**Product**
A hand-launched fixed-wing drone that maps crops with a camera looking straight down.

**Who needs it**
Agronomists and spraying contractors, who buy from farm-equipment dealers. They want an infrared map of a field on the same day. They work alone, far from a workshop, and order spares by part number.

**Flight**
- Thrown by hand, with no launcher; lands on its underside on grass or stubble
- 40 minutes in still air at 12 m/s; up to 25 m/s against wind
- Withstands 3 g pull-ups
- Flying mass 710 g, camera included
- Electric: 11.1 V, 160 W
- Radio contact at 2 km in the licence-free 2.4 GHz band

**In the field**
- Packs into a case of 600 x 500 x 250 mm inside
- Made ready and packed away without tools
- Motor and control actuators can be replaced with hand tools, without cutting or gluing
- 0 to 40 °C, dry weather, dust

**Camera (fixed)**
- Catalogue near-infrared compact, 99 x 59 x 27 mm, 180 g
- Lens barrel up to 48 mm across, standing out 17 mm, 4.5 mm off the middle of the body
- Triggered through a mini USB socket in one end

**Volume and cost**
- 1,500 a year
- Airframe at a works cost of 120 euros, without drive, electronics, battery and camera

**Maker**
A plastics moulding shop. Its presses fill no foamed wall under 3 mm. Bench staff glue and screw in jigs.

# The design

**What a throw and 710 g ask for**

At 710 g the aircraft weighs 7 N. A tailless wing reaches a lift coefficient of about 0.8, so 0.23 m² stalls near 8 m/s, which a throw and the motor can reach together. With 0.15 m² it would be nearly 10 m/s, too fast for one arm. A 3 g pull-up asks for 21 N, of which I allow 10 N on each wing. At 25 m/s the air presses with 383 Pa, which sizes the control surfaces and their drive.

**A wing without a tail**

A conventional aircraft with a 240 mm chord wants its tail some 600 mm behind the wing. That makes it about 800 mm long, so the boom needs a joint to enter the case, and the tail meets the stubble at every landing. I choose a swept flying wing of 960 mm span with upturned tips as fins. Two elevons do all the steering: together for pitch, against each other for roll.

A propeller in the nose would run into the stubble ahead of the body, so it goes behind.

**Placing the weight**

A flying wing forgives little in balance. The camera lies at 151.5 mm from the nose with its lens on the centre line, and the autopilot and radios lie ahead of it. The battery lies across the body at 213.5 mm, within 3 mm of the balance point at 216 mm, so a different pack hardly shifts the trim. I estimate the neutral point at 231 mm at 12 m/s and 227 mm at 25 m/s, where the wings flex. On a mean chord of 250 mm the margins are 6% and 4.4%, still to be tested.

**Foam that takes the landing**

Hollow laminated wings would be light and stiff, but three hours of handwork at 40 euros use up the whole airframe cost. Body, wings, elevons and covers are therefore steam-moulded from expanded polypropylene beads, which spring back after a knock. About 4 litres at 32 g/L weigh 127 g, so the sections can stay solid. The body parts at the wing plane, so the lower shell's bays open toward the mould's core.

Stubble would scuff bare foam. Polycarbonate skins 0.3 mm thick, thermoformed, cover nose, cheeks, belly and leading edges. The lens ends 6 mm above the belly line.

**Wings that push on**

Each wing has two carbon struts, 5.8 mm outside and 4 mm inside, which slide into tubes running right across the body, so the bending of both wings meets there. A single strut would let the wing turn about it. The lift acts 10 mm behind the rear strut, which thus takes 11.6 N at 181 mm from the joint: 2.1 N m on a section modulus of 14.8 mm³, or 142 MPa. Pultruded carbon carries at least 600 MPa. Farther out a swept 6 mm carbon spar, 400 mm long, stiffens the foam.

Struts and spar are laid into seats open to the underside, so every glued face is in sight. A foam strut cover with the catches in it closes the root. Two nylon snap clips hold each wing, and let go at about 8 N each when the nylon is moist and 20 N when it is dry.

**Steering across a joint**

Servos in the wings would need a plug at each joint. I keep them in the body, with their outputs on the hinge lines. Each turns a flat nylon claw, and a tongue on the elevon slides into it as the wing goes home.

I estimate the air load at full throw and 25 m/s at 0.13 N m. The servo gives 0.16 N m rated and 0.4 at stall. The claw pushes about 18 mm behind the hinge line, so with 7 N, and it does so some 36 mm outboard of the nearest support. A sealed 8 x 12 x 3.5 mm ball bearing in the servo's frame carries the overhang; the servo's output, 13 mm farther in, still takes 7 x 36 / 13, or about 20 N. A 4 mm carbon tube carries the torque along the elevon; with a shear modulus of 25 GPa it is more than twenty times as stiff in twist as the foam.

A hinge moulded in the foam would have to be far thinner than our 3 mm. Instead a polyester film is bonded across the top, and a cloth liner in the vee below. The elevon's front face leans 30 degrees, for 25 of travel.

**A propeller that gives way**

Static thrust of 6 N through a 178 mm disc takes 60 W in theory and about 100 W in practice. The motor's 0.08 N m at 12,000 rpm is 100 W. Its thrust goes through an aluminium plate into a glass-filled nylon mount bonded between the body shells.

The disc reaches 49 mm below the belly, so a fixed propeller would break on landing. This one sits on a tapered pilot under two rubber bands, and tips aside. I estimate that the bands carry 0.14 N m against the motor's peak of 0.1.

**Bays, wires and air**

Three foam covers on top hook in at one end and snap at the other. The battery's plug is the only main switch, and hands are close to the propeller at plugging in, at the throw and at unplugging after the landing. The propeller therefore goes on before the battery is plugged in, and the autopilot keeps the motor off until the pilot has armed it by radio and it has then measured a throw: 4 m/s gained within 0.5 s, which is quicker than a run-up, and kept for 0.3 s. In that time the aircraft covers at least 1.2 m, some of it perhaps still in the hand, and sinks 0.44 m at most; trials without the propeller must show whether 0.3 s is long enough. After landing the pilot disarms the motor by radio before going up to the aircraft, and it then stays off until the next arming and throw. At full power 14 A runs from the battery through the 20 A controller to the motor. A separate pair with a 3 A fuse feeds the autopilot through a channel under battery and camera. No wire crosses a wing joint. Cooling air enters by the rear finger notch, passes the controller and leaves under the motor. The radio's stub antenna stands on the shoulder, clear of battery and carbon.

**Assembly and service**

Tubes, clips, mount, controller, radios and harness go into the lower shell, the servo frames into the upper one, and the body is glued shut. Autopilot, servos and motor go in afterwards, and the controller can still be lifted out through the battery bay. A servo comes out from below once the wing is off, and then the servo's cover, connector and strap, and its lead is unplugged behind the battery. The motor comes off with two screws and a plug, 3 mm back and then down. Claw, clip, catch and strap each serve both sides from one tool or program, which spares tooling.

**Check against the brief**

- Mass: missed. Airframe 234 g, drive 85, servos 47, electronics 57, battery 160 and camera 180 make 763 g without wires and glue, at least 53 over. Foam of 20 g/L would save only 4 x 12, or 48 g, and soften wings that already flex, so the design can't be released unless the buyer, whom I have to ask, accepts more than 710 g, by an amount to be weighed with wires and glue. Stall speed, pull-up loads and flying time must then be worked out again at that mass. The balance also depends on foam of 32 g/L; denser foam moves it aft.
- Case: met. A wing with its struts is 472 x 448 x 62 mm and the body about 350 x 200 x 98; stacked, they are 222 mm high, under the 250 allowed.
- No tools in the field: met, by clips, snap covers, plug and bands.
- Replacing motor and servos: met, with screwdriver and hex keys, if the spares come with plugs fitted and screws precoated with thread locker; they still need part numbers.
- Camera: met; its bay takes 99 x 59 x 27 mm, the lens opening is 50 mm for 48, and the trigger lead has a mini USB plug.
- 11.1 V and 160 W: met by the drive, as 14 A x 11.1 V is 155 W. The electronics' peak makes it 171 W, so if the buyer's limit covers both, the motor must be capped at 13 A.
- 3 g: met by the struts, at 142 of 600 MPa; the foam and glue round them are to be tested.
- 40 minutes: to be tested. The pack holds 23.9 Wh, and 80% of it allows 28.6 W. With 763 g, a glide ratio of 8 and a drive efficiency of one half, I expect 22.5 W for the drive and about 4 W for the electronics.
- 25 m/s: to be tested. The propeller's pitch speed is 30 m/s. Wing flex may cost a third of the roll control there. Thrust at that speed has to be worked out, and the spar stiffened if roll falls short.
- Hand launch, and landing on stubble: to be tested. Stalks can reach the lens, which may need a window.
- Radio at 2 km: to be tested. Europe's licence-free 100 mW includes antenna gain, so the 100 mW modem must be turned down.
- Heat and dust: the connector bearings are sealed; cooling at 40 °C and the battery at 0 °C are to be tested, and the open air outlet can take in dirt, so it needs a removable mesh.
- Cost: not costed; to be summed against 120 euros before release. Moulded foam, bought tube and the shared parts serve it.
- 1,500 a year: served by moulds for all foam and nylon parts. Over the elevons' fittings the foam is 3 mm, right at our presses' limit, so filling needs a trial.

design.py (build123d, millimetres) builds the pieces and their assembly, and ends with product, the parts list, where each made piece names the folder of its shop programs. Its other words: bodies: what moves as one, the first standing still; joins: how the copies of a body hold; joints: a tree, each at 0 in the pose drawn; cables: drawn only; order: each copy with the way it comes from, and how far; show: about six seconds of the product at work; flexes: a piece that bends as the hinge; slings: cloth or cord fast to two bodies; in_place: wound, tied or threaded where it sits; yearly: how many are made in a year; spec: the ratings, loads, sizes and flows of such a product; drives: what moves each axis; balances: it walks, flies, swims or balances. Part 1 of 3:

FILE: design.py
"""Hand-launched flying-wing mapping drone: foam airframe, pusher propeller, two elevons, camera looking down."""
import math
from functools import cache

from build123d import *

# x runs out along the left wing, y from the nose aft, z up from the belly.

CARBON_DENSITY = 1.55
WING_Z = 33  # the wing plane, where the body's shells and the foam moulds part
FILM = 0.3  # wall of the yellow skins
SHUT_OFF = 4  # lean of a window's edges, and of the faces on which a mould's halves shut
GATE_ROOM = (4, 0.7)  # width and depth of the relief in the foam that clears the vestige of a moulding's gate

# Body: x, nose, tail, height at the front and rear, length of the tail slope, depth at the front and rear
BODY_ROWS = [
    (0, 0, 336, 36, 33, 95, 32.7, 32.6),
    (19, 2, 334, 35, 32, 86, 32, 31.5),
    (35, 8, 326, 32, 29, 64, 30, 28),
    (48, 17, 316, 28, 26, 46, 27, 22.5),
    (58, 30, 306, 23, 22, 36, 23, 17),
    (66, 46, 296, 18.5, 17, 30, 18, 11),
    (74, 66, 289, 15.2, 11, 28, 14.5, 8),
    (84, 84, 286, 13.2, 8, 26, 12.2, 6),
    (98, 96, 285, 12, 7, 26, 10.5, 5),
]
CROWN_Y, KEEL_Y = (110, 250), (140, 260)  # where front height and depth run over into the rear ones
TAIL_EDGE = 2.5
PEGS, PEG_D, PEG_H = [(30, 26), (-30, 26), (35, 298), (-35, 298)], 9, 5

# Wing
EDGE_AT, EDGE_SWEEP = (92, 96), 32
HINGE_AT, HINGE_SWEEP, HINGE_Z = (70, 288), 25, 38
ELEVON_CHORD, ELEVON_END_X, ELEVON_GAP = 66, 444, 1.5
ELEVON_END_GAP = 2.5  # on the swept hinge, the elevon's end swings outboard as it goes down
ROOT_X, TIP_X = 66, 452
ROOT_THICK, TIP_THICK, HINGE_THICK, EDGE_THICK = (13, 11), (9.5, 8), (5.5, 4.5), 1.5  # above and below the wing plane
FLARE_X, FLARE_AHEAD, FLARE_THICK = (80, 165), 4, 1
BEND_R, WINGLET_ANGLE = 20, 80
# Bend and winglet: angle, or height above the bend; nose, tail; thickness inside and outside the spine, and to each side at the trailing edge
BEND_ROWS = [(20, 328, 533, 8.5, 7.5, 1.9), (40, 337, 534, 7.5, 6.5, 2.3), (60, 348, 535, 6.5, 5, 2.5), (80, 361, 536, 5.5, 4, 2.5)]
WINGLET_ROWS = [(31, 427, 542, 4.2, 2.8, 2.5), (33, 436, 541, 3.2, 2.6, 2.5)]
SEAM_ALONG, SEAM_BACK, SEAM_GAP = 4, 30, 0.2  # the root seam leaves the leading edge square to it
SEAM = [(74, 142), (73, 180), (77, 225), (80, 256), (79, 273), (75, 287)]
GUARD_DEPTH = 10
MARK_D, MARK_DEPTH, MARK_PITCH = 3.5, 0.3, (27, 20)  # marks of the steam vents
TIP_MARKS = [(15, 0, 345), (60, 0, 365), (80, 10, 400), (80, 26, 430)]  # angle, height above the bend, first y
SHELL_MARKS = [((12, 36), (32,)), ((36,), (112, 256, 276, 296)), ((64,), (116, 136, 156, 176)), ((68,), (196, 216, 236, 256)), ((54,), (256, 276))]  # x, y
COVER_MARKS = {"electronics": ((12, 32, 50), (56, 76)), "camera": ((12, 32, 48), (132, 152, 172)), "battery": ((12, 32, 48), (204, 220, 236))}

# Wing joint
STRUTS = [(189, 130), (250, 220)]  # y, outer end
STRUT_D, STRUT_BORE, STRUT_FROM, SOCKET_D, SOCKET_BORE = 5.8, 4, 8, 8, 6
SOCKET_LENGTHS = (144, 156)
STRUT_LENGTHS = [end - STRUT_FROM for _, end in STRUTS]
# The swept spar passes under both struts, bears on the rear one, and rises with the wing's underside to the tip
SPAR_D, SPAR_BORE, SPAR_LENGTH, SPAR_SWEEP, SPAR_RISE = 6, 4, 400, 34, 0.45
SPAR_X, SPAR_START = 120, 8  # where it crosses the front strut, and how far before that it starts
STRUT_COVER_Y, STRUT_COVER_BACK, STRUT_COVER_R = (180, 260), 8, 4  # its front and rear edge, and its distance behind the spar's axis
GLUE_LINE = 0.1  # round struts, spar, catches and strut cover
CLIP_Y, CLIP_X, CLIP_T = (206, 233), 56, 3
CLIP_BASE, CLIP_FLANGE, CLIP_LENGTH, ARM_IN, ARM_T, CLIP_PLAY = 2.5, (20, 16), 18.5, 3.4, 1.5, 0.6
HEAD_HALF, NECK_HALF, BARB, BARB_AT, BARB_BACK = 3.3, 2.6, 0.7, 14, 55
CATCH_HALF, CATCH_PLATE = 7, (24, 48)

# Elevon, in the hinge's frame: u outboard along the hinge, v aft
ELEVON_RANGE, BEVEL, ELEVON_THICK, ELEVON_EDGE = 25, 30, 9.5, 3.5
ELEVON_ROOT = (31, 5)
ELEVON_CURVE = [(51, 35), (70, 50), (92, 58)]
ELEVON_CURVE_END = 116
STRIP_WIDTH, STRIP_T, STRIP_U = 16, 0.05, (34, 408)
LINER_LEG, LINER_R = 7, 0.2
ROD_D, ROD_BORE, ROD_V, ROD_U = 4, 3, 14, (39, 399)
RISER, RISER_U = [(33, 8.3), (45.5, 22.5)], 2.4
TONGUE, TONGUE_EDGE, TONGUE_LEAD = [(38, 25.5), (25, 17.5), (27, 11)], 0.8, 15
FITTING_END, FITTING_Z, FITTING_T, FITTING_RIB = 75, -3, 1.6, 1
ROD_Z = FITTING_Z - FITTING_T - ROD_D / 2
FITTING_GATE = (FITTING_END, ROD_V, FITTING_Z)  # on the end of its base plate
LEAF_INNER = [(-1, 2.6), (4, 11.5), (19, 20.5), (38, 30.5), (49, 36)]
LEAF_OUTER = [(45, 25), (35, 12), (22, 3.5), (10, 2.6)]
LEAF_HALF, LEAF_EDGE = 3.6, 1
SLOT = [(3, 5.2), (6, 9.5), (20, 18), (39, 28), (56, 37), (56, -4), (12, -3), (12, 4.8)]
SLOT_HALF, SLOT_DRAFT, JAW_PLAY = 0.95, 0.6, 0.1
MOUTH, MOUTH_HALF, MOUTH_LEAD = [(26, 5.5), (35, 12), (45, 25), (49, 36)], 2.3, 18  # the jaws' flare
BOSS_D, BOSS_U, BOSS_BORE, BOSS_HOLE = 8, (-17, 10), 4.4, 2.2
COLLAR_D, COLLAR_U = 9.2, (-3.8, -1.4)  # the knob at the connector's root, which shuts its bearing in
BEARING_D, BEARING_U, BEARING_LANDS = 12, (-7.5, -4), (9.2, 11)  # MR128; outside of its inner ring and inside of its outer one
JOURNAL_PLAY, SEAT_GRIP = 0.02, 0.04  # on the diameter
SPLINE_D, SPLINE_ROOT, SPLINE_TEETH, SPLINE_LENGTH, SERVO_SCREW = 4.8, 4.3, 20, 3.5, 12  # micro servo spline
SPLINE_END = BOSS_U[0] + SPLINE_LENGTH
SCREW_SEAT = SPLINE_END + SERVO_SCREW - 4
SERVO_U, SERVO_V, SERVO_T = (-42.5, -20.5), (-17, 6), 12
SERVO_TAB_U, SERVO_TAB, SERVO_BOSS = (-26, -24), 4.5, 3
SERVO_TAB_V, SERVO_MIDDLE = (SERVO_V[0] - SERVO_TAB, SERVO_V[1] + SERVO_TAB), sum(SERVO_V) / 2
SERVO_WELL = [(-42.5, -17), (-33, -17), (-24, -24.5), (-17, -24.5), (-13, -12), (-13, 6), (-17, 13.5), (-24, 13.5), (-33, 6), (-42.5, 6)]
SERVO_GRIP_REACH, SERVO_GRIP_DEPTH, SERVO_GRIP_Z = 13, 6, (16, 30)  # finger dimple beside a servo cover, and the recess in the cover
# The servo frame is a tray, open below, whose flange is bonded between the body's shells and whose neck carries the connector's bearing
FRAME_WALL, FRAME_PLAY, FRAME_DRAFT, FRAME_FROM, FRAME_Z = 1.6, 0.2, 0.6, -39, WING_Z - HINGE_Z
FRAME_FLANGE = [(-31, -18.8), (-12, -28), (-7, -24), (-7, 10), (-15, 17), (FRAME_FROM, 17), (FRAME_FROM, -18.8)]
BOSS_ROOM, LEAF_ROOM = 5.5, ((-4, 20), (0, 25))  # the body's notch for the connector: round its boss, and u and v round its leaf
RING_R, RING_FROM = 7.5, -9  # the bearing's housing lies in a notch at the connector's root, where the foam over it would be too thin to mould
STRAP_U, STRAP_PITCH, STRAP_WIDTH, STRAP_T, STRAP_HOLE, STRAP_GAP = -21, 30, 7, 2, 2.4, 0.1  # the gap under its ends lets it squeeze the servo
STRAP_BOSS, STRAP_BOSS_LENGTH, STRAP_PILOT, STRAP_PILOT_DEPTH, STRAP_SCREW = 5.2, 10, (1.85, 1.7), 8.5, 9.5
STRAP_Z = -SERVO_T / 2 - STRAP_T
FRAME_GATE = (STRAP_U, max(v for _, v in FRAME_FLANGE), FRAME_Z)  # on the flange's edge

# Propeller drive
MOTOR_Z, MOTOR_Y, MOTOR_D, MOTOR_BASE, MOTOR_LENGTH = 40, 308, 28, 4, 25
MOTOR_HOLES = [(8, 0), (-8, 0), (0, 9.5), (0, -9.5)]  # 28 mm outrunner base, M3 at 16 and 19
SHAFT_D, SHAFT_END, MOTOR_COLLAR = 3, 38, 2
SLEEVE, SLEEVE_END, PHASE_BEND = (7.2, 2.8), 18, 6.5  # the stiff sleeve that takes the motor's leads out past its plate and bell
PLATE_T, PLATE_D, PLATE_BORE, LUG_AT, LUG_D, LUG_HOLE = 2, 30, 7, (13.5, 12), 8.8, 3.3
MOTOR_HOLE, AIR_HOLE, AIR_R = 3.4, 4, 10
MOUNT_T, MOUNT_WINDOW, MOUNT_SIZE, MOUNT_DROP, FIN_LENGTH, FIN_T = 2, 26, (50, 20), 6, 20, 1.6
MOUNT_BOSS, MOUNT_BOSS_LENGTH, MOUNT_PILOT, PLATE_SCREW = 7, 12, (2.5, 2.25), 13
MOUNT_Y, HUB_Y = MOTOR_Y - PLATE_T, MOTOR_Y + MOTOR_LENGTH + MOTOR_COLLAR
HUB_D, HUB_LENGTH, HUB_SCREW, HUB_CHAMFER = 12, 11, 10, 0.4
PILOT_D, PILOT_LENGTH, PILOT_LAND, PILOT_TIP = 5.9, 3, 1.2, 4.6  # tapered, so that the propeller can tip off it in a landing
PROP_D, PROP_PITCH, PROP_HUB_D, PROP_HUB, PROP_BORE = 178, 152, 13, 7, 6
BLADE_ROWS = [(4, 7, 4.5), (13, 9, 3.6), (24, 13, 2.6), (38, 15, 2), (53, 14, 1.7), (68, 11, 1.3), (81, 7, 0.9), (PROP_D / 2, 3, 0.6)]  # radius, chord, thickness
BAND_D, BAND_HOOKS, BAND_X = 1.4, (7.4, 9.6), (2.2, 4)  # as fitted
BAND_FREE = (12, 2)  # inside and cord of a band as bought; stretched to twice its length, it carries the motor's torque
COWL_AT, COWL_SLOPE, COWL_WALL = (268, 60), 15, 1.2
COWL_ROWS = [(0, 3, 2.5), (9, 8.5, 4), (21, 14, 6.5), (34, 19, 10), (47, 22, 14), (60, 21.5, 17.5), (72, 18.5, 16.5)]  # along, half width, height
NOTCH_HALF, NOTCH_Y, DUCT_HALF, DUCT_Z = 16, MOTOR_Y - 6, 14, (18, 45)
OUTLET_HALF, OUTLET_Y = 19, 280  # lets the cooling air out, and a hand at the motor's plug and screws

# Bays and covers
GRIP, COVER_PLAY = 0.25, 0.3  # a side: foam is smaller than what it holds, and a hatch larger than its cover
BATTERY, BATTERY_AT = (105, 34, 24), (0, 213.5, 19)  # on the balance point
PLUG_Y, PLUG_SIZE, PLUG_PITCH, FUSE = 218, (16, 16, 8), 7.2, (3.2, 11)  # XT60H
LEAD_ROOM_HALF, LEAD_ROOM_Y, LEAD_ROOM_Z = 49, (201, 263), (50, 53)  # for plug, leads and cooling air; its roof in the body and in the cover
RIBBON, RIBBON_T, RIBBON_TAIL, CAMERA_RIBBON_X = 15, 0.3, 30, -33
NOSE_SEAM_Y, NOSE_SEAM_WIDTH = 42, 2.5
CAMERA, CAMERA_AT, CAMERA_PLUG = (99, 59, 27), (4.5, 151.5, 23), (8, 14, 9)
CAMERA_PLAY, LOBE_HALF = 0.3, 24
WINDOW_X, WINDOW_Z = (-52, -44), 43  # the camera lead's way out of its bay
USB, USB_Z = (7, 3), 16.5  # mini USB socket in the camera's end
LENS_STEPS, LENS_HOLE = [(48, 3), (42, 8), (33, 6)], 50  # diameter, length
BATTERY_TOP, CAMERA_TOP = BATTERY_AT[2] + BATTERY[2], CAMERA_AT[2] + CAMERA[2]
CAMERA_Y = [CAMERA_AT[1] + side * (CAMERA[1] / 2 + CAMERA_PLAY) for side in (-1, 1)]
# A top cover hooks under the rim with two tongues, and swings down until two beads at its other end snap in beside the finger notch.
# y of the tongue end and of the finger end, z of the ledge and of the finger lip's underside
COVERS = {"electronics": (43, 97, 44, 61), "camera": (CAMERA_Y[1], 109, CAMERA_TOP, 60), "battery": (195, 246, BATTERY_TOP, 58)}
FRONT_COVER_HALF, SWING_Z, SWING_ANGLE = (58, 60), 70, 20
COVER_TONGUE, LUG_X, BEAD_SIZE, BEAD_Z = (16, 4.5, 5), 18, (10, 8, 1.5), 57  # width, reach, thickness; diameter, length, height
FINGER_AT, VENT_Y, FINGER_SIZE, FINGER_Z = 103, 252, (22, 18), 38  # the rear notch is the cooling inlet too
FINGER_WIDTH, FINGER_REACH, FINGER_FLOOR = 18, 12, 3  # the recess under a cover's lip
SLIT, SLIT_WIDTH, SLIT_Z = [(53, 188), (62, 242)], 1.6, (55, 50)  # the battery cover's side seam
BAY_HALF, BAY_Y, BAY_Z = (41, 47), (38, 90), (15, 45)  # half width below and above the autopilot
SIDE_ROOM, SIDE_ROOM_Z = [(16, 88), (41, 88), (41, 92), (58, 97), (58, 118), (44, 118), (16, 104)], 24  # under mast and antenna
CHANNEL_X, CHANNEL_Z, TRENCH_HALF, TRENCH_Y = (29, 41), 14, 41, 238  # the harness runs under camera and battery, and across behind the battery
CAP_EDGE = (10, (58, 40))  # upper edge of the nose cap in plan: an arc through this y on the centre line and this corner
CAP_TRIM_Z, CHEEK_Z, SKID_END = 41, (17, 44), 240

# Electrics
BOARD, BOARD_AT, BOARD_R = (92, 44, 1.6), (0, 66, 24), 3
BOARD_LIP = (5, 30, 1.5)  # diameter, length, overhang
SENSOR_BOARD, SENSOR_AT, SENSOR_HOLE = (22, 22, 1.2), (0, 68, 12), 14
SENSOR_SOCKET_Y, FLOW_CHIP, FLOW_LENS = -7.5, (6, 6, 2.3), (4.8, 0.8)
CONTROLLER, CONTROLLER_AT = (24, 30, 8), (0, 261, 15)
PHASE_PLUG, PHASE_SOCKET = (11.4, 7, 5), 4  # MR30
COUPLING, COUPLING_AT, LEAD_SLIT = (8, 4.5, 20), (46.5, 19), 3.5  # the servo leads' plugs: x, z
GPS, GPS_Y = (28, 25, 8), 26
RADIO, RECEIVER, MODULE_X, MODULE_Z = (22, 28, 4), (18, 28, 4), 26, 13
ANTENNA_AT, ANTENNA_FOOT, ANTENNA_WHIP = (51, 109, 50), (7, 13), (5, 35)  # diameter, height
MAST_AT, MAST_FOOT, MAST_TOP, MAST_HEIGHT, MAST_RAKE = (-52, 109, 50), (6.5, 16), (5, 14), 35, 18
MAST_WELL, MAST_WELL_Z = 1.2, 55  # the gap round the mast's foot
MAST_GATE = (MAST_FOOT[0] / 2, 0, 0)  # on the foot's flank
MAST_BORE, MAST_PITCH, INLET_D, INLET_Z, STATIC_D, STATIC_Z = (3.2, 2.4), 4.6, 1.5, 28, 1, 26
NIPPLE_D, NIPPLE_LENGTH, HOSE_BARB, NIPPLE_BORE = 3, 5, 2.4, 1.5
# Sockets on the autopilot, from its middle
SOCKETS = {"receiver": (-17, -17.5), "gps": (-6, -17.5), "ground": (7, -17.5), "supply": (29, -17), "radio": (38, -17.5), "usb": (41, 3),
           "lamp": (-37, 17.5), "camera": (-12, 17.5), "right": (19, 17), "motor": (28, 17), "left": (37, 17)}
GH_PITCH, GH_HIGH, KK_HIGH, PH_HIGH = 1.25, 7.3, 13, 8  # JST GH, Molex KK 254 and JST PH, mated
MICRO_USB = (2.9, 7.8, 6)  # upright micro-B socket
AIRSPEED_AT, AIRSPEED_SIZE, BARB_X, BARB_Z = (-25, 5), (12, 12, 7.5), 2.5, 4


def sin(a):
    return math.sin(math.radians(a))


def cos(a):
    return math.cos(math.radians(a))


def tan(a):
    return math.tan(math.radians(a))


EDGE = Location((*EDGE_AT, WING_Z), (0, 0, EDGE_SWEEP))
EDGE_RIGHT = Location((-EDGE_AT[0], EDGE_AT[1], WING_Z), (0, 0, -EDGE_SWEEP))
HINGE = Location((*HINGE_AT, HINGE_Z), (0, 0, HINGE_SWEEP))
HINGE_RIGHT = Location((-HINGE_AT[0], HINGE_AT[1], HINGE_Z), (0, 0, -HINGE_SWEEP))
HINGE_FLIPPED = HINGE_RIGHT * Rot(0, 180, 0)
HINGES = ((HINGE, 1), (HINGE_RIGHT, -1))
SPAR_Z = WING_Z - (STRUT_D + SPAR_D) / 2 - GLUE_LINE - (STRUTS[1][0] - STRUTS[0][0]) / sin(SPAR_SWEEP) * tan(SPAR_RISE)
SPARS = [Pos(side * SPAR_X, STRUTS[0][0], SPAR_Z) * Rot(0, 0, 90 - side * (90 - SPAR_SWEEP)) * Rot(0, -SPAR_RISE, 0) * Pos(-SPAR_START, 0) for side in (1, -1)]
MOTOR = Location((0, MOTOR_Y, MOTOR_Z), (-90, 0, 0))  # its z points aft
COWL = Location((0, *COWL_AT), (-COWL_SLOPE, 0, 0))
HUB, MOUNT = MOTOR * Pos(0, 0, HUB_Y - MOTOR_Y), MOTOR * Pos(0, 0, -PLATE_T)
SIDES = (Location(), Rot(0, 0, 180))
BOARD_TOP = Pos(BOARD_AT[0], BOARD_AT[1], BOARD_AT[2] + BOARD[2])
PLUG = Pos(0, PLUG_Y, BATTERY_TOP + RIBBON_T)
MOTOR_PLUG = Pos(*CONTROLLER_AT) * Pos(0, CONTROLLER[1] / 2 + PHASE_SOCKET, CONTROLLER[2] - PHASE_PLUG[2])
UP = (Align.CENTER, Align.CENTER, Align.MIN)
DOWN = (Align.CENTER, Align.CENTER, Align.MAX)


def spot(place, x, y, z=0):
    return tuple((place * Pos(x, y, z)).position)


def both_sides(half):
    return half + [(-x, y) for x, y in half[::-1] if x]


def prism(corners, z0, z1, radius=0, draft=0):
    """An outline drawn at z0 and extruded to z1, narrowing by the draft."""
    with BuildPart() as part:
        with BuildSketch(Plane.XY.offset(z0)) as sketch:
            Polygon(*corners, align=None)
            if radius:
                fillet(sketch.vertices(), radius)
        extrude(amount=abs(z1 - z0), dir=(0, 0, 1 if z1 > z0 else -1), taper=draft)
    return part.solid()


def block(x, y, z, radius=0, draft=0):
    return prism([(x[0], y[0]), (x[1], y[0]), (x[1], y[1]), (x[0], y[1])], *z, radius, draft)


def about(middle, size):
    return middle - size / 2, middle + size / 2


def post(x, y, z0, z1, d0, d1=None):
    """A round from z0 to z1, tapering from d0 to d1."""
    base = Plane((x, y, z0), z_dir=(0, 0, 1 if z1 > z0 else -1))
    return Solid.make_cone(d0 / 2, d1 / 2, abs(z1 - z0), base) if d1 else Solid.make_cylinder(d0 / 2, abs(z1 - z0), base)


def bar(x0, x1, y, z, d0, d1=None):
    """A round along x."""
    base = Plane((x0, y, z), z_dir=(1 if x1 > x0 else -1, 0, 0))
    return Solid.make_cone(d0 / 2, d1 / 2, abs(x1 - x0), base) if d1 else Solid.make_cylinder(d0 / 2, abs(x1 - x0), base)


def arch(x0, x1, r, foot, draft=0):
    """A half round about x, on sides that run down to foot and spread by the draft."""
    side, spread = (r * cos(draft), r * sin(draft)), r / cos(draft) - foot * tan(draft)
    with BuildPart() as part:
        with BuildSketch(Plane.YZ.offset(x0)):
            with BuildLine():
                ThreePointArc(side, (0, r), (-side[0], side[1]))
                Polyline((-side[0], side[1]), (-spread, foot), (spread, foot), side)
            make_face()
        extrude(amount=x1 - x0, dir=(1, 0, 0))
    return part.solid()


def other_side(shape):
    return shape.mirror(Plane.YZ)


def pair(shapes):
    return [*shapes, *map(other_side, shapes)]


# ---------------------------------------------------------------- skins

def ease(u):
    u = min(max(u, 0), 1)
    return u * u * (3 - 2 * u)


def bulge(u, fullness):
    return (1 - (1 - min(max(u, 0), 1)) ** fullness) ** (1 / fullness)


def aerofoil(nose, tail, top, bottom, place, wrap, count=16):
    """One curve from the upper trailing edge round the nose to the lower; its points crowd at the nose."""
    ys = [nose + (tail - nose) * (1 - cos(wrap * k / count)) / (1 - cos(wrap)) for k in range(1, count + 1)]
    points = [place(y, top(y)) for y in ys[::-1]] + [place(nose, 0)] + [place(y, -bottom(y)) for y in ys]
    return Wire([Edge.make_spline(points, parameters=list(range(len(points)))), Edge.make_line(points[-1], points[0])])


def body_section(x, nose, tail, top_front, top_rear, slope, keel_front, keel_rear):
    def side(front, rear, between, nose_run, tail_run):
        def height(y):
            full = front + (rear - front) * ease((y - between[0]) / (between[1] - between[0]))
            return (TAIL_EDGE + (full - TAIL_EDGE) * bulge((tail - y) / tail_run, 1.6)) * bulge((y - nose) / nose_run, 2.2)
        return height

    top = side(top_front, top_rear, CROWN_Y, 2 * top_front + 12, slope)
    keel = side(keel_front, keel_rear, KEEL_Y, 2.9 * keel_front + 8, 2.5 * keel_rear + 10)
    return aerofoil(nose, tail, top, keel, lambda y, z: Vector(x, y, WING_Z + z), 170, 18)


@cache
def body_skin():
    rows = [(-r[0], *r[1:]) for r in BODY_ROWS[:0:-1]] + BODY_ROWS
    return Solid.make_loft([body_section(*r) for r in rows])


def edge_y(x):
    return EDGE_AT[1] + (x - EDGE_AT[0]) * tan(EDGE_SWEEP)


def hinge_y(x):
    return HINGE_AT[1] + (x - HINGE_AT[0]) * tan(HINGE_SWEEP)


def wing_section(x, z, lean, nose, tail, thick, at_hinge, edge, crest, grow):
    """An aerofoil square to the wing's spine, thickest at crest of its chord."""
    peak = nose + crest * (tail - nose)
    hinge = max(1 - ELEVON_CHORD / (tail - peak), 0.5)
    nose -= grow / cos(EDGE_SWEEP)

    def side(full, there):
        power = math.log((full - there) / (full - edge)) / math.log(hinge)
        return lambda y: (full + grow) * bulge((y - nose) / (peak - nose), 2.1) if y < peak else full + grow - (full - edge) * ((y - peak) / (tail - peak)) ** power

    return aerofoil(nose, tail, *map(side, thick, at_hinge), lambda y, n: Vector(x - n * sin(lean), y, z + n * cos(lean)), 120)


def tip_spine(angle, rise=0):
    """x and z of the wing's spine, round the bend and up the winglet."""
    return TIP_X + BEND_R * sin(angle) + rise * cos(angle), WING_Z + BEND_R * (1 - cos(angle)) + rise * sin(angle)


@cache
def wing_skin(grow=0):
    """Panel, bend and winglet of the left wing, grown by a skin's thickness."""
    panel, stations = [], 14
    for k in range(stations + 1):
        x = ROOT_X + (TIP_X - ROOT_X) * k / stations
        flare = 1 - ease((x - FLARE_X[0]) / (FLARE_X[1] - FLARE_X[0]))
        thick = [a + (b - a) * k / stations + FLARE_THICK * flare for a, b in zip(ROOT_THICK, TIP_THICK)]
        panel.append(wing_section(x, WING_Z, 0, edge_y(x) - FLARE_AHEAD * flare, hinge_y(x) + ELEVON_CHORD, thick, HINGE_THICK, EDGE_THICK, 0.28 - 0.11 * flare, grow))

    def tip(angle, rise, nose, tail, inner, outer, edge):
        return wing_section(*tip_spine(angle, rise), angle, nose, tail, (inner, outer), [edge + 0.53 * (t - edge) for t in (inner, outer)], edge, 0.28, grow)

    bend = [panel[-1]] + [tip(angle, 0, *row) for angle, *row in BEND_ROWS]
    winglet = [bend[-1]] + [tip(WINGLET_ANGLE, *row) for row in WINGLET_ROWS]
    return Solid.make_loft(panel).fuse(Solid.make_loft(bend), Solid.make_loft(winglet, ruled=True)).solid()


@cache
def outboard(gap=0):
    """All that lies outboard of the left root seam."""
    ahead, back = spot(EDGE, SEAM_ALONG, -20)[:2], spot(EDGE, SEAM_ALONG, SEAM_BACK)[:2]
    with BuildPart() as part:
        with BuildSketch(Plane((gap, 0, -10))):
            with BuildLine():
                Spline(back, *SEAM)
                Polyline(SEAM[-1], (SEAM[-1][0], 600), (520, 600), (520, ahead[1]), ahead, back)
            make_face()
        extrude(amount=120, dir=(0, 0, 1))
    return part.solid()


@cache
def body_film():
    """A film laid over the front of the body, from which its yellow skins are trimmed."""
    surface = max(body_skin().faces(), key=lambda f: f.area)
    return Solid.thicken((surface & block((-110, 110), (-10, SKID_END + 5), (-10, 80))).faces()[0], FILM)


def vent_marks(skin, points):
    """The shallow round marks that the mould's steam vents leave on an upper surface."""
    surface, marks = max(skin.faces(), key=lambda f: f.area), []
    for x, y in points:
        at, normal = max(surface.find_intersection_points(Axis((x, y, 0), (0, 0, 1))), key=lambda hit: hit[0].Z)
        marks.append(Solid.make_cylinder(MARK_D / 2, 2, Plane(at - normal * MARK_DEPTH, z_dir=normal)))
    return marks


def body_marks(xs, ys):
    return vent_marks(body_skin(), [(side * x, y) for x in xs for y in ys for side in (1, -1)])


# ---------------------------------------------------------------- body

def camera_bay(z0, z1, more=0):
    more += CAMERA_PLAY
    half = CAMERA_AT[0] + CAMERA[0] / 2 + more
    return block((-half, half), about(CAMERA_AT[1], CAMERA[1] + 2 * more), (z0, z1), 4)


def hatch(corners, radius, z0, z1, more=0):
    with BuildPart() as part:
        with BuildSketch(Plane.XY.offset(z0)) as sketch:
            Polygon(*corners, align=None)
            if radius:
                fillet(sketch.vertices(), radius)
            if more:
                offset(amount=more, kind=Kind.INTERSECTION)
        extrude(amount=z1 - z0, dir=(0, 0, 1))
    return part.solid()


def cover_way(name):
    """1 where a cover's finger end lies aft of its tongues, else -1."""
    return 1 if COVERS[name][1] > COVERS[name][0] else -1


def swing(name, end, more=0):
    """The round within which a cover swings about its tongue end."""
    hook = COVERS[name][0]
    return bar(-80, 80, hook, SWING_Z, 2 * (abs(end - hook) + more))


def top_hatch(name, more=0):
    """A hatch down to its ledge; of the camera's, the lobe that reaches the finger notch."""
    hook, end, ledge, _ = COVERS[name]
    (x0, y0), (x1, y1) = SLIT
    past = end + cover_way(name)
    half = {"electronics": list(zip(FRONT_COVER_HALF, (hook, past))),
            "camera": [(LOBE_HALF, past), (LOBE_HALF, CAMERA_AT[1])],
            "battery": [(x0 + (x1 - x0) * (y - y0) / (y1 - y0), y) for y in (hook, past)]}[name]
    return hatch(both_sides(half), 3, ledge, 80, more).intersect(swing(name, end, more)).solid()


def tongues(name):
    (hook, _, ledge, _), way, (wide, reach, thick) = COVERS[name], cover_way(name), COVER_TONGUE
    with BuildPart() as part:
        with BuildSketch(Plane.YZ.offset(LUG_X - wide / 2)):
            Polygon(*[(hook + way * y, ledge + z) for y, z in ((2, 0), (0, 0), (-reach, thick - 3), (-reach, thick), (2, thick))], align=None)
        extrude(amount=wide, dir=(1, 0, 0))
    return pair([part.solid()])


def tongue_rooms(name):
    """Windows in the hatch's wall, which widen downward"""
    (hook, _, ledge, _), way, (wide, reach, thick) = COVERS[name], cover_way(name), COVER_TONGUE
    room = block(about(LUG_X, wide + 2), sorted(hook + way * y for y in (2, -reach - 1)), (ledge + thick, WING_Z - 1), draft=-SHUT_OFF)
    return pair([room.split(Plane((0, hook - way * (reach + 0.5), 0), z_dir=(0, way, 0)), Keep.TOP)])


def beads(name, more=0):
    (hook, end, _, _), (d, long, high) = COVERS[name], BEAD_SIZE
    radius = abs(end - hook) - COVER_PLAY + high - d / 2
    y = hook + cover_way(name) * math.sqrt(radius ** 2 - (SWING_Z - BEAD_Z) ** 2)
    return pair([bar(*about(LUG_X, long + 6 * more), y, BEAD_Z, d + more)])


def finger_notch(y, z):
    return block(about(0, FINGER_SIZE[0]), about(y, FINGER_SIZE[1]), (z, 80), 7)


def finger_recess(name, z0, z1=None):
    """The room under a cover's lip, into which a fingertip hooks"""
    _, end, _, lip = COVERS[name]
    return block(about(0, FINGER_WIDTH), sorted(end + cover_way(name) * y for y in (6, -FINGER_REACH)), (z0, z1 or lip))


def ribbon_groove(x, y, size, z, top):
    return block(about(x, RIBBON + 1), about(y, size + 2 * RIBBON_T), (z - RIBBON_T, top))


def pocket(x, y, size, z, radius=0):
    """A pocket in the lower shell that grips a part of that size"""
    return block(about(x, size[0] - 2 * GRIP), about(y, size[1] - 2 * GRIP), (z, WING_Z + 1), radius)


def shared_rooms():
    """Pockets that both shells have"""
    servo = [block((SERVO_U[0] - FRAME_PLAY, FRAME_FROM + 1), SERVO_V, (FRAME_Z, SERVO_T / 2)),
             block((SERVO_U[0] - 9, SERVO_U[0] + 1), (SERVO_V[0], -6), (FRAME_Z, SERVO_T / 2)),
             block((RING_FROM, BEARING_U[1] + 0.5), about(0, 2 * RING_R + 0.4), (-RING_R, 20)),
             block((RING_FROM, 20), about(0, 2 * BOSS_ROOM), (-BOSS_ROOM, 20)), block(*LEAF_ROOM, (-20, 20))]
    half, low = MOUNT_SIZE[0] / 2, MOTOR_Z - MOUNT_DROP
    fin = block((half - FIN_T, half), (MOUNT_Y - MOUNT_T - FIN_LENGTH, MOUNT_Y - 1), about(low, MOUNT_SIZE[1]))
    catches = [block((CLIP_X + CLIP_BASE, 90), about(y, 2 * (CATCH_HALF + CLIP_PLAY)), (WING_Z - CLIP_T - CLIP_PLAY, WING_Z + CLIP_PLAY)) for y in CLIP_Y]
    flanges = [block((CLIP_X, CLIP_X + CLIP_BASE), about(y, CLIP_FLANGE[0]), about(WING_Z - CLIP_T / 2, CLIP_FLANGE[1])) for y in CLIP_Y]
    return [
        block(about(0, BATTERY[0] - 2 * GRIP), about(BATTERY_AT[1], BATTERY[1] - 2 * GRIP), (BATTERY_AT[2], BATTERY_TOP + 1), 2),
        ribbon_groove(0, BATTERY_AT[1], BATTERY[1], BATTERY_AT[2], BATTERY_TOP + 1),
        *[bar(-90, 90, y, WING_Z, SOCKET_D) for y, _ in STRUTS],
        block((-half, half), (MOUNT_Y - MOUNT_T, MOUNT_Y), about(low, MOUNT_SIZE[1])),
        block(about(0, 2 * DUCT_HALF), (TRENCH_Y, MOTOR_Y + 1), DUCT_Z),
        *pair([fin, *catches, *flanges, prism(SIDE_ROOM, SIDE_ROOM_Z, BAY_Z[1]), *[s.moved(HINGE) for s in servo]]),
    ]


def servo_dimple():
    return block((SERVO_U[0] - SERVO_GRIP_REACH, SERVO_U[0] + 4), about(SERVO_MIDDLE, FINGER_WIDTH), (-HINGE_Z, SERVO_GRIP_Z[1] - HINGE_Z - 1), 4, SHUT_OFF).moved(HINGE)


@cache
def lower_blank():
    """The lower shell as the belly half of its mould shapes it."""
    with BuildPart() as part:
        add(body_skin())
        split(bisect_by=Plane.XY.offset(WING_Z), keep=Keep.BOTTOM)
        add(pair([outboard()]), mode=Mode.SUBTRACT)
        add(pair([servo_dimple()]), mode=Mode.SUBTRACT)
    return part.solid()


def board_pocket():
    """Clocks the autopilot by its ends, which lie on ledges and snap under two lips"""
    (d, long, over), (_, y, z) = BOARD_LIP, BOARD_AT
    inset = d / 2 - over
    lip = Solid.make_cylinder(d / 2, long, Plane((BOARD[0] / 2 - GRIP + inset, y - long / 2, z + BOARD[2] + math.sqrt(d * d / 4 - inset ** 2)), z_dir=(0, 1, 0)))
    return pocket(0, y, BOARD, z, 2).cut(*pair([lip])).solid()


def lower_rooms():
    """Bays, channels and seats of the lower shell"""
    top = WING_Z + 1
    x, y, z = SENSOR_AT
    return [
        *shared_rooms(), *pair([prism(SERVO_WELL, -HINGE_Z, top - HINGE_Z).moved(HINGE)]),
        block(about(0, 2 * BAY_HALF[0]), BAY_Y, (BAY_Z[0], top), 2), board_pocket(),
        pocket(0, GPS_Y, GPS, WING_Z - GPS[2]), pocket(MODULE_X, BOARD_AT[1], RADIO, MODULE_Z), pocket(-MODULE_X, BOARD_AT[1], RECEIVER, MODULE_Z),
        pocket(*CAMERA_AT[:2], CAMERA, CAMERA_AT[2], 4.8), ribbon_groove(CAMERA_RIBBON_X, CAMERA_AT[1], CAMERA[1], CAMERA_AT[2], top),
        post(0, CAMERA_AT[1], -2, top, LENS_HOLE, LENS_HOLE + 1.5),
        block(CHANNEL_X, (BAY_Y[1] - 5, TRENCH_Y), (CHANNEL_Z, top)),
        block(about(0, 2 * TRENCH_HALF), about(TRENCH_Y, COUPLING[0] - 2 * GRIP), (CHANNEL_Z, top)),
        block(about(0, 2 * COUPLING_AT[0]), about(TRENCH_Y, LEAD_SLIT), (CHANNEL_Z, top)), *pair([pocket(COUPLING_AT[0], TRENCH_Y, COUPLING[1::-1], CHANNEL_Z)]),
        pocket(*CONTROLLER_AT[:2], CONTROLLER, CONTROLLER_AT[2]),
        block(about(x, SENSOR_BOARD[0] + 0.4), (y - SENSOR_BOARD[1], y + SENSOR_BOARD[1] / 2 + 0.2), (z, top)),
        block(about(x, 18), about(y, 18), (z - 3, top), 2),
        post(x, y, -2, top, SENSOR_HOLE),
        block(about(0, 2 * OUTLET_HALF), (OUTLET_Y, 345), (-2, top)),
        *pair([gate_room((CLIP_X, clip, WING_Z - CLIP_T), 180, CLIP_T + 1) for clip in CLIP_Y]),
    ]


def pegs():
    return [post(x, y, WING_Z, WING_Z + PEG_H, PEG_D, PEG_D - 1.5) for x, y in PEGS]


def make_lower_body():
    with BuildPart() as part:
        add(lower_blank())
        for room in lower_rooms():
            add(room, mode=Mode.SUBTRACT)
        add(pegs())
    return part.part


def cowl_outline(more):
    half = [(w + more, y) for y, w, _ in COWL_ROWS]
    with BuildSketch() as sketch:
        with BuildLine():
            Spline(*half)
            Polyline(half[-1], (half[-1][0], 90), (0, 90), (0, 0), half[0])
        make_face()
        mirror(about=Plane.YZ)
    return sketch.face()


def mast_foot(z0, z1, more=0):
    with BuildPart() as part:
        with BuildSketch(Plane((*MAST_AT[:2], z0))):
            SlotOverall(MAST_FOOT[1] + 2 * more, MAST_FOOT[0] + 2 * more, rotation=90)
        extrude(amount=z1 - z0)
    return part.solid()


def gate_room(gate, way, high):
    """The relief before a gate that faces so many degrees from +x"""
    wide, deep = GATE_ROOM
    return block((-deep, deep), about(0, wide), (0, high)).moved(Pos(*gate) * Rot(0, 0, way))


def slits():
    (x0, y0), (x1, y1) = SLIT
    length = math.hypot(x1 - x0, y1 - y0)
    with BuildPart() as part:
        with BuildSketch(Plane((x0, y0, 0), x_dir=(x1 - x0, y1 - y0, 0), z_dir=(y1 - y0, x0 - x1, 0))):
            Polygon((0, SLIT_Z[0]), (length, SLIT_Z[1]), (length, 75), (0, 75), align=None)
        extrude(amount=SLIT_WIDTH / 2, both=True)
    return pair([part.solid()])


def shell_marks():
    return [mark for row in SHELL_MARKS for mark in body_marks(*row)]


@cache
def upper_blank():
    """The upper shell with all that the top half of its mould sinks into it."""
    seam = block((-80, 80), about(NOSE_SEAM_Y, NOSE_SEAM_WIDTH), (0, 80)).cut(body_skin().moved(Pos(0, 0, -2.5)))
    with BuildPart() as part:
        add(body_skin())
        split(bisect_by=Plane.XY.offset(WING_Z), keep=Keep.TOP)
        add(pair([outboard()]), mode=Mode.SUBTRACT)
        add(shell_marks(), mode=Mode.SUBTRACT)
        for name in COVERS:
            add(top_hatch(name), mode=Mode.SUBTRACT)
            add(beads(name, COVER_PLAY), mode=Mode.SUBTRACT)
        add(seam, mode=Mode.SUBTRACT)
        add(camera_bay(WING_Z - 1, 80), mode=Mode.SUBTRACT)
        add([finger_notch(FINGER_AT, FINGER_Z), finger_notch(VENT_Y, LEAD_ROOM_Z[0])], mode=Mode.SUBTRACT)
        add(block(about(0, FINGER_WIDTH), (FINGER_AT, CAMERA_AT[1]), (FINGER_Z, 80)), mode=Mode.SUBTRACT)
        add([finger_recess("electronics", COVERS["electronics"][2], 80), finger_recess("battery", LEAD_ROOM_Z[0], 80)], mode=Mode.SUBTRACT)
        add(Solid.extrude(cowl_outline(0.3).moved(COWL), (0, 0, 30)), mode=Mode.SUBTRACT)
        add(block(about(0, 2 * NOTCH_HALF), (NOTCH_Y, 345), (WING_Z - 1, 80)), mode=Mode.SUBTRACT)
        add([post(*ANTENNA_AT, 80, ANTENNA_FOOT[0]), mast_foot(MAST_AT[2], 80)], mode=Mode.SUBTRACT)
        add(mast_foot(MAST_WELL_Z, 80, MAST_WELL), mode=Mode.SUBTRACT)
        add(gate_room(MAST_GATE, 0, MAST_WELL_Z - MAST_AT[2] + 1).moved(Pos(*MAST_AT)), mode=Mode.SUBTRACT)
        add(slits(), mode=Mode.SUBTRACT)
    return part.solid()


def upper_rooms():
    """Bays and cable ways under the upper shell"""
    low = WING_Z - 1
    x, y, z = MAST_AT
    return [
        *shared_rooms(), *pegs(), *[room for name in COVERS for room in tongue_rooms(name)],
        *pair([room.moved(HINGE) for room in (frame_blank(), gate_room(FRAME_GATE, 90, FRAME_WALL + 0.4))]),
        block(about(0, 2 * BAY_HALF[1]), BAY_Y, (low, BAY_Z[1]), 2), *pair([block((BAY_HALF[0] - 1, BAY_HALF[1]), about(BAY_Y[1], 12), (low, BAY_Z[1]))]),
        block(about(0, 2 * LEAD_ROOM_HALF), (BATTERY_AT[1], LEAD_ROOM_Y[1]), (low, LEAD_ROOM_Z[0]), 4),
        post(*ANTENNA_AT[:2], low, ANTENNA_AT[2] + 1, 4),
        block(about(x, 4.4), about(y, 2 * MAST_PITCH + 4.4), (low, z + 1), 2),
        block(WINDOW_X, (y, CAMERA_AT[1]), (low, WINDOW_Z)),
    ]


def make_upper_body():
    with BuildPart() as part:
        add(upper_blank())
        for room in upper_rooms():
            add(room, mode=Mode.SUBTRACT)
    return part.part


def cover_marks(name):
    return body_marks(*COVER_MARKS[name])


def cover_plug(name):
    """A cover below the skin, without its tongues."""
    ledge = COVERS[name][2]
    with BuildPart() as part:
        add(top_hatch(name, -COVER_PLAY))
        if name == "camera":
            add(camera_bay(ledge, 80, -COVER_PLAY).intersect(swing(name, CAMERA_Y[0], -COVER_PLAY)).solid())
            add(block(about(CAMERA_RIBBON_X, RIBBON + 1), (CAMERA_Y[0], CAMERA_Y[0] + RIBBON_TAIL + 2), (ledge - 1, ledge + RIBBON_T)), mode=Mode.SUBTRACT)
        add(beads(name))
        if name == "battery":
            add(block(about(0, 2 * LEAD_ROOM_HALF), LEAD_ROOM_Y, (ledge - 1, LEAD_ROOM_Z[1]), 4), mode=Mode.SUBTRACT)
            add(slits(), mode=Mode.SUBTRACT)
        add(finger_notch(VENT_Y if name == "battery" else FINGER_AT, ledge - 1), mode=Mode.SUBTRACT)
        add(finger_recess(name, ledge + FINGER_FLOOR if name == "electronics" else ledge - 1), mode=Mode.SUBTRACT)
    return part.solid()


def top_cover(name):
    with BuildPart() as part:
        add(body_skin())
        add(cover_plug(name), mode=Mode.INTERSECT)
        add(tongues(name))
        add(cover_marks(name), mode=Mode.SUBTRACT)
    return part.part


def make_electronics_cover():
    return top_cover("electronics")


def make_camera_cover():
    return top_cover("camera")


def make_battery_cover():
    return top_cover("battery")


def servo_plug_in():
    recess = block((SERVO_U[0] - 2, SERVO_U[0] + SERVO_GRIP_DEPTH), about(SERVO_MIDDLE, FINGER_WIDTH - 2), (SERVO_GRIP_Z[0] - HINGE_Z, 0))
    under_strap = block((STRAP_U - STRAP_WIDTH / 2 - 1, 0), about(SERVO_MIDDLE, 50), (STRAP_Z - 2.2, 0))
    return hatch(SERVO_WELL, 0, -HINGE_Z, -SERVO_T / 2, GRIP).cut(recess, under_strap).solid().moved(HINGE)


@cache
def make_left_servo_cover():
    with BuildPart() as part:
        add(body_skin())
        add(servo_plug_in(), mode=Mode.INTERSECT)
    return part.part


def make_right_servo_cover():
    return mirrored(make_left_servo_cover())


def cap_trim():
    """What the router takes off the top of the nose cap."""
    front, (x, y) = CAP_EDGE
    with BuildPart() as part:
        with BuildSketch(Plane.XY.offset(CAP_TRIM_Z)):
            with BuildLine():
                ThreePointArc((-x, y), (0, front), (x, y))
                Polyline((x, y), (x + 7, y + 10), (-x - 7, y + 10), (-x, y))
            make_face()
        extrude(amount=40, dir=(0, 0, 1))
    return part.solid()


def make_nose_cap():
    with BuildPart() as part:
        add(body_film())
        add(block((-80, 80), (-5, NOSE_SEAM_Y - NOSE_SEAM_WIDTH / 2), (-5, 80)), mode=Mode.INTERSECT)
        add(cap_trim(), mode=Mode.SUBTRACT)
    return part.part


def make_belly_skid():
    with BuildPart() as part:
        add(body_film())
        add(block((-90, 90), (NOSE_SEAM_Y + NOSE_SEAM_WIDTH / 2, SKID_END), (-5, CHEEK_Z[0] - 0.3)), mode=Mode.INTERSECT)
        add([post(0, CAMERA_AT[1], -5, 20, LENS_HOLE), post(*SENSOR_AT[:2], -5, 20, SENSOR_HOLE)], mode=Mode.SUBTRACT)
    return part.part


@cache
def make_left_cheek_guard():
    with BuildPart() as part:
        add(body_film())
        add(block((30, 110), (NOSE_SEAM_Y + NOSE_SEAM_WIDTH / 2, 160), CHEEK_Z), mode=Mode.INTERSECT)
        add(block((SEAM_ALONG - 0.5, 120), (-40, 120), (-40, 40)).moved(EDGE), mode=Mode.SUBTRACT)
    return part.part


def mirrored(piece):
    with BuildPart() as part:
        add(other_side(piece))
    return part.part


def make_right_cheek_guard():
    return mirrored(make_left_cheek_guard())


def cowl_loft(wall=0):
    """The cowl's outside, or with a wall the room under it."""
    rows = [(y, w - wall * 1.1, h - wall * 1.05) for y, w, h in COWL_ROWS]
    if wall:
        rows[0] = (wall, rows[0][1] + 0.8, rows[0][2] + 0.4)
        rows[-1] = (rows[-1][0] + 0.5, *rows[-1][1:])
    sections = []
    for y, w, h in rows:
        arch = [Vector(w * cos(a) * (1 + 0.12 * sin(a) ** 2) * (1 - 0.04 * sin(a)), y, h * sin(a)) for a in range(0, 181, 18)]
        sections.append(Wire([Edge.make_spline(arch, parameters=list(range(len(arch)))), Edge.make_line(arch[-1], arch[0])]))
    return Solid.make_loft(sections)


def make_motor_cowl():
    with BuildPart() as part:
        add(cowl_loft())
        add(cowl_loft(COWL_WALL), mode=Mode.SUBTRACT)
    return part.part


# ---------------------------------------------------------------- wings

@cache
def wing_marks():
    columns = [105 + k * MARK_PITCH[0] for k in range(13)]
    return vent_marks(wing_skin(), [(x, y) for x in columns for k in range(12) if (y := hinge_y(x) - 18 - k * MARK_PITCH[1]) > edge_y(x) + 24])


@cache
def tip_vents(side):
    """The steam vents on bend and winglet, inside (1) or outside (-1), each as a plane that looks out of the foam."""
    vents = []
    for angle, rise, first in TIP_MARKS:
        (x, z), out = tip_spine(angle, rise), Vector(-sin(angle), 0, cos(angle)) * side
        for y in range(first, BEND_ROWS[0][2], MARK_PITCH[1]):
            at, normal = max(wing_skin().find_intersection_points(Axis((x, y, z), out)), key=lambda hit: hit[0].dot(out))
            vents.append(Plane(at, z_dir=normal))
    return vents


def tip_marks():
    return [Solid.make_cylinder(MARK_D / 2, 2, vent.offset(-MARK_DEPTH)) for side in (1, -1) for vent in tip_vents(side)]

@cache
def wing_blank():
    """The left wing without the seats in its underside."""
    end = ELEVON_END_X + ELEVON_END_GAP
    ahead = ELEVON_GAP / 2 / cos(HINGE_SWEEP)
    with BuildPart() as part:
        add(wing_skin())
        add(outboard(SEAM_GAP), mode=Mode.INTERSECT)
        add(prism([(60, hinge_y(60) - ahead), (end, hinge_y(end) - ahead), (end, 600), (60, 600)], 0, 60), mode=Mode.SUBTRACT)
        add(block((-20, BOSS_U[1] + 1), (-BOSS_D / 2 - 1, 5), (-20, 20)).moved(HINGE), mode=Mode.SUBTRACT)
        add(block((STRIP_U[0] - 0.5, STRIP_U[1] + 0.5), (-STRIP_WIDTH / 2 - 0.5, 1), (0, 5)).moved(HINGE), mode=Mode.SUBTRACT)
        add([*wing_marks(), *tip_marks()], mode=Mode.SUBTRACT)
    return part.solid()


def groove(x0, x1, d):
    """An open groove from below, with a round floor, for a tube along x."""
    return arch(x0 - GLUE_LINE, x1 + GLUE_LINE, d / 2 + GLUE_LINE, -15)


def strut_pocket(more=0):
    """The pocket under struts and catches, up to the wing plane"""
    behind = [(SPAR_X + (y - STRUTS[0][0]) / tan(SPAR_SWEEP) - STRUT_COVER_BACK / sin(SPAR_SWEEP), y) for y in STRUT_COVER_Y]
    return hatch([*behind, *[(ROOT_X - 6, y) for y in STRUT_COVER_Y[::-1]]], STRUT_COVER_R, WING_Z - 15, WING_Z, more)


def wing_seats():
    """All lie open to the underside, so that every face is primed and coated in sight"""
    return [strut_pocket(), *[groove(ROOT_X - 3, end, STRUT_D).moved(Pos(0, y, WING_Z)) for y, end in STRUTS], groove(0, SPAR_LENGTH, SPAR_D).moved(SPARS[0])]


@cache
def make_left_wing():
    with BuildPart() as part:
        add(wing_blank())
        for seat in wing_seats():
            add(seat, mode=Mode.SUBTRACT)
    return part.part


def make_right_wing():
    return mirrored(make_left_wing())


def strut_cover_seats():
    """Half rounds for the struts, and flat beds for the catches with a relief at each gate"""
    return [*[bar(ROOT_X, end, y, WING_Z, STRUT_D + 2 * GLUE_LINE) for y, end in STRUTS],
            *[gate_room((CLIP_X + CATCH_PLATE[1], y, WING_Z - CLIP_T - GLUE_LINE), 0, CLIP_T + 1) for y in CLIP_Y],
            *[block((ROOT_X, CLIP_X + CATCH_PLATE[1] + GLUE_LINE), about(y, 2 * (CATCH_HALF + GLUE_LINE)), (WING_Z - CLIP_T - GLUE_LINE, WING_Z + 1)) for y in CLIP_Y]]


@cache
def strut_cover_blank():
    with BuildPart() as part:
        add(strut_pocket(-GLUE_LINE))
        add(outboard(SEAM_GAP), mode=Mode.INTERSECT)
        add(wing_skin(), mode=Mode.INTERSECT)
    return part.solid()


@cache
def make_left_strut_cover():
    with BuildPart() as part:
        add(strut_cover_blank())
        add(strut_cover_seats(), mode=Mode.SUBTRACT)
    return part.part


def make_right_strut_cover():
    return mirrored(make_left_strut_cover())


@cache
def make_left_edge_guard():
    with BuildPart() as part:
        add(wing_skin(FILM).moved(EDGE.inverse()))
        add(block((SEAM_ALONG + 0.5, 500), (-20, GUARD_DEPTH), (-20, 30)), mode=Mode.INTERSECT)
        add(wing_skin().moved(EDGE.inverse()), mode=Mode.SUBTRACT)
    return part.part


def make_right_edge_guard():
    return mirrored(make_left_edge_guard())


def riser(side):
    return [(u + side * RISER_U, v) for u, v in RISER]


@cache
def elevon_blank():
    front, back = ELEVON_GAP / 2, ELEVON_CHORD * cos(HINGE_SWEEP)
    end = lambda v: (ELEVON_END_X - HINGE_AT[0]) / cos(HINGE_SWEEP) + v * tan(HINGE_SWEEP)
    with BuildPart() as part:
        with BuildSketch(Plane.YZ):
            Polygon((front, 0), (front + ELEVON_THICK * tan(BEVEL), -ELEVON_THICK), (back, -ELEVON_EDGE), (back, 0), align=None)
        extrude(amount=460, dir=(1, 0, 0))
        with BuildSketch(Plane.XY.offset(1)):
            with BuildLine():
                Polyline((ELEVON_ROOT[0], 0), ELEVON_ROOT, *riser(1), ELEVON_CURVE[0])
                Spline(*ELEVON_CURVE, (ELEVON_CURVE_END, back + 0.2))
                Polyline((ELEVON_CURVE_END, back + 0.2), (end(back) - 7, back + 0.2), (end(back - 4), back - 4), (end(0), 0), (ELEVON_ROOT[0], 0))
            make_face()
        extrude(amount=15, dir=(0, 0, -1), mode=Mode.INTERSECT)
    return part.solid()


def elevon_marks():
    step = MARK_PITCH[0] / cos(HINGE_SWEEP)
    return [post(3 * step + k * step + v * tan(HINGE_SWEEP), v, -MARK_DEPTH, 0, MARK_D) for k in range(11) for v in (14, 32, 50)]


def elevon_seats():
    """Pocket of the root fitting, with a relief at its gate, and groove of the rod, in the underside"""
    low = FITTING_Z - FITTING_T
    return [prism([*riser(-1), (FITTING_END, RISER[1][1]), (FITTING_END, RISER[0][1])], FITTING_Z, -15),
            gate_room(FITTING_GATE, 0, -ELEVON_THICK), block((FITTING_END - 1, ROD_U[1]), about(ROD_V, ROD_D), (low, -15))]


@cache
def make_left_elevon():
    with BuildPart() as part:
        add(elevon_blank())
        add(elevon_marks(), mode=Mode.SUBTRACT)
        for seat in elevon_seats():
            add(seat, mode=Mode.SUBTRACT)
    return part.part


def make_right_elevon():
    return mirrored(make_left_elevon())


def make_hinge_strip():
    with BuildPart() as part:
        with BuildSketch():
            RectangleRounded(STRIP_U[1] - STRIP_U[0], STRIP_WIDTH, 1)
        extrude(amount=STRIP_T)
    return part.part


def make_hinge_liner():
    """Cloth that lines the vee and is bonded to the strip across the gap, so that a load either way shears one of its legs and peels nothing."""
    half = ELEVON_GAP / 2
    with BuildPart() as part:
        with BuildSketch(Plane.YZ):
            for inset, mode in ((0, Mode.ADD), (STRIP_T, Mode.SUBTRACT)):
                with BuildSketch(mode=Mode.PRIVATE) as vee:
                    foot = (half + LINER_LEG * sin(BEVEL) - inset * cos(BEVEL), -LINER_LEG * cos(BEVEL) - inset * sin(BEVEL))
                    Polygon((inset - half, -inset), (inset - half, -LINER_LEG), foot, (half - inset * tan(45 - BEVEL / 2), -inset), align=None)
                    fillet(vee.vertices().group_by(Axis.Y)[-1], LINER_R + STRIP_T - inset)
                add(vee.sketch, mode=mode)
        extrude(amount=(STRIP_U[1] - STRIP_U[0]) / 2, both=True)
    return part.part


def slot_wedge(more=0):
    """The room between the connector's jaws, which opens outboard."""
    half = lambda u: SLOT_HALF + more + u * tan(SLOT_DRAFT)
    with BuildPart() as part:
        with BuildSketch(Plane.XZ):
            Polygon((0, -half(0)), (60, -half(60)), (60, half(60)), (0, half(0)), align=None)
        extrude(amount=50, both=True)
    return part.solid()


@cache
def make_left_root_fitting():
    low = FITTING_Z - FITTING_T
    with BuildPart() as part:
        add(prism([RISER[0], *riser(1), RISER[1], *TONGUE], -3, 3))
        add(slot_wedge(-JAW_PLAY), mode=Mode.INTERSECT)
        for (u0, v0), (u1, v1) in zip(TONGUE, TONGUE[1:]):
            out = Vector(v1 - v0, u0 - u1).normalized() * sin(TONGUE_LEAD)
            for side in (1, -1):  # lead-in for the jaws
                split(bisect_by=Plane((u0, v0, side * TONGUE_EDGE / 2), z_dir=out + (0, 0, side * cos(TONGUE_LEAD))), keep=Keep.BOTTOM)
        add(prism([*RISER, *riser(1)[::-1]], low, 0))
        add(prism([*RISER, (FITTING_END, RISER[1][1]), (FITTING_END, RISER[0][1])], low, FITTING_Z))
        for side in (1, -1):
            add(block((ROD_U[0] + 3, FITTING_END), about(ROD_V + side * (ROD_D + FITTING_RIB) / 2, FITTING_RIB), (low - 2, low)))
    return part.part


def make_right_root_fitting():
    return mirrored(make_left_root_fitting())


def servo_spline(u0, u1, more=0):
    teeth = [((SPLINE_D if k % 2 else SPLINE_ROOT) / 2 + more, 180 * k / SPLINE_TEETH) for k in range(2 * SPLINE_TEETH)]
    with BuildPart() as part:
        with BuildSketch(Plane.YZ.offset(u0)):
            Polygon(*[(r * cos(a), r * sin(a)) for r, a in teeth], align=None)
        extrude(amount=u1 - u0, dir=(1, 0, 0))
    return part.solid()


def connector_slot():
    """The slot, flared toward its mouth to catch a tongue that is 6 degrees off."""
    with BuildPart() as part:
        add(prism(SLOT, -3, 3).intersect(slot_wedge()).solid())
        for (u0, v0), (u1, v1) in zip(MOUTH, MOUTH[1:]):
            out = Vector(v1 - v0, u0 - u1).normalized() * -sin(MOUTH_LEAD)
            flare = prism(SLOT, -MOUTH_HALF, MOUTH_HALF)
            for side in (1, -1):
                flare = flare.split(Plane((u0, v0, side * MOUTH_HALF), z_dir=out + (0, 0, side * cos(MOUTH_LEAD))), Keep.BOTTOM)
            add(flare)
    return part.solid()


def connector_bore(end):
    return bar(SCREW_SEAT, end, 0, 0, BOSS_BORE - 0.1, BOSS_BORE - 0.1 + (end - SCREW_SEAT) * 0.018).fuse(bar(SPLINE_END, SCREW_SEAT, 0, 0, BOSS_HOLE, BOSS_HOLE + 0.15)).solid()


@cache
def connector_blank():
    def outline(z, shrink):
        middle = (22, 13)
        scaled = lambda points: [(middle[0] + (u - middle[0]) * shrink, middle[1] + (v - middle[1]) * shrink, z) for u, v in points]
        inner, outer = scaled(LEAF_INNER), scaled([LEAF_INNER[-1], *LEAF_OUTER])
        return Wire([Edge.make_spline(inner), Edge.make_spline(outer), Edge.make_line(outer[-1], inner[0])])

    with BuildPart() as part:
        add(Solid.make_loft([outline(0, 1), outline(LEAF_HALF - LEAF_EDGE, 0.985), outline(LEAF_HALF, 0.9)], ruled=True))
        mirror(about=Plane.XY)
        with BuildSketch():
            journal = (BOSS_D - JOURNAL_PLAY) / 2
            Polygon((BOSS_U[0], 0), (BOSS_U[1], 0), (BOSS_U[1] - 0.2, BOSS_D / 2 - 0.6), (BOSS_U[1] - 0.8, BOSS_D / 2),
                    (COLLAR_U[1], BOSS_D / 2), (COLLAR_U[1] - 0.6, COLLAR_D / 2), (COLLAR_U[0], COLLAR_D / 2), (COLLAR_U[0], journal),
                    (BOSS_U[0] + 0.6, journal), (BOSS_U[0], journal - 0.6), align=None)
        revolve(axis=Axis.X)
    return part.solid()


def make_servo_connector():
    with BuildPart() as part:
        add(connector_blank())
        add(connector_slot(), mode=Mode.SUBTRACT)
        add(connector_bore(BOSS_U[1] + 1), mode=Mode.SUBTRACT)
        add(servo_spline(BOSS_U[0] - 1, SPLINE_END, 0.02), mode=Mode.SUBTRACT)
    return part.part


def strap_screws():
    return [(STRAP_U, v) for v in about(SERVO_MIDDLE, STRAP_PITCH)]


def round_servo(start, more, top):
    """The blocks round the servo's case and round its tabs, from the frame's flange up."""
    grown = lambda low, high: (low - more, high + more)
    return [block((start, SERVO_U[1] + SERVO_BOSS + more), grown(*SERVO_V), (FRAME_Z, top), draft=FRAME_DRAFT),
            block(grown(*SERVO_TAB_U), grown(*SERVO_TAB_V), (FRAME_Z, top), draft=FRAME_DRAFT)]
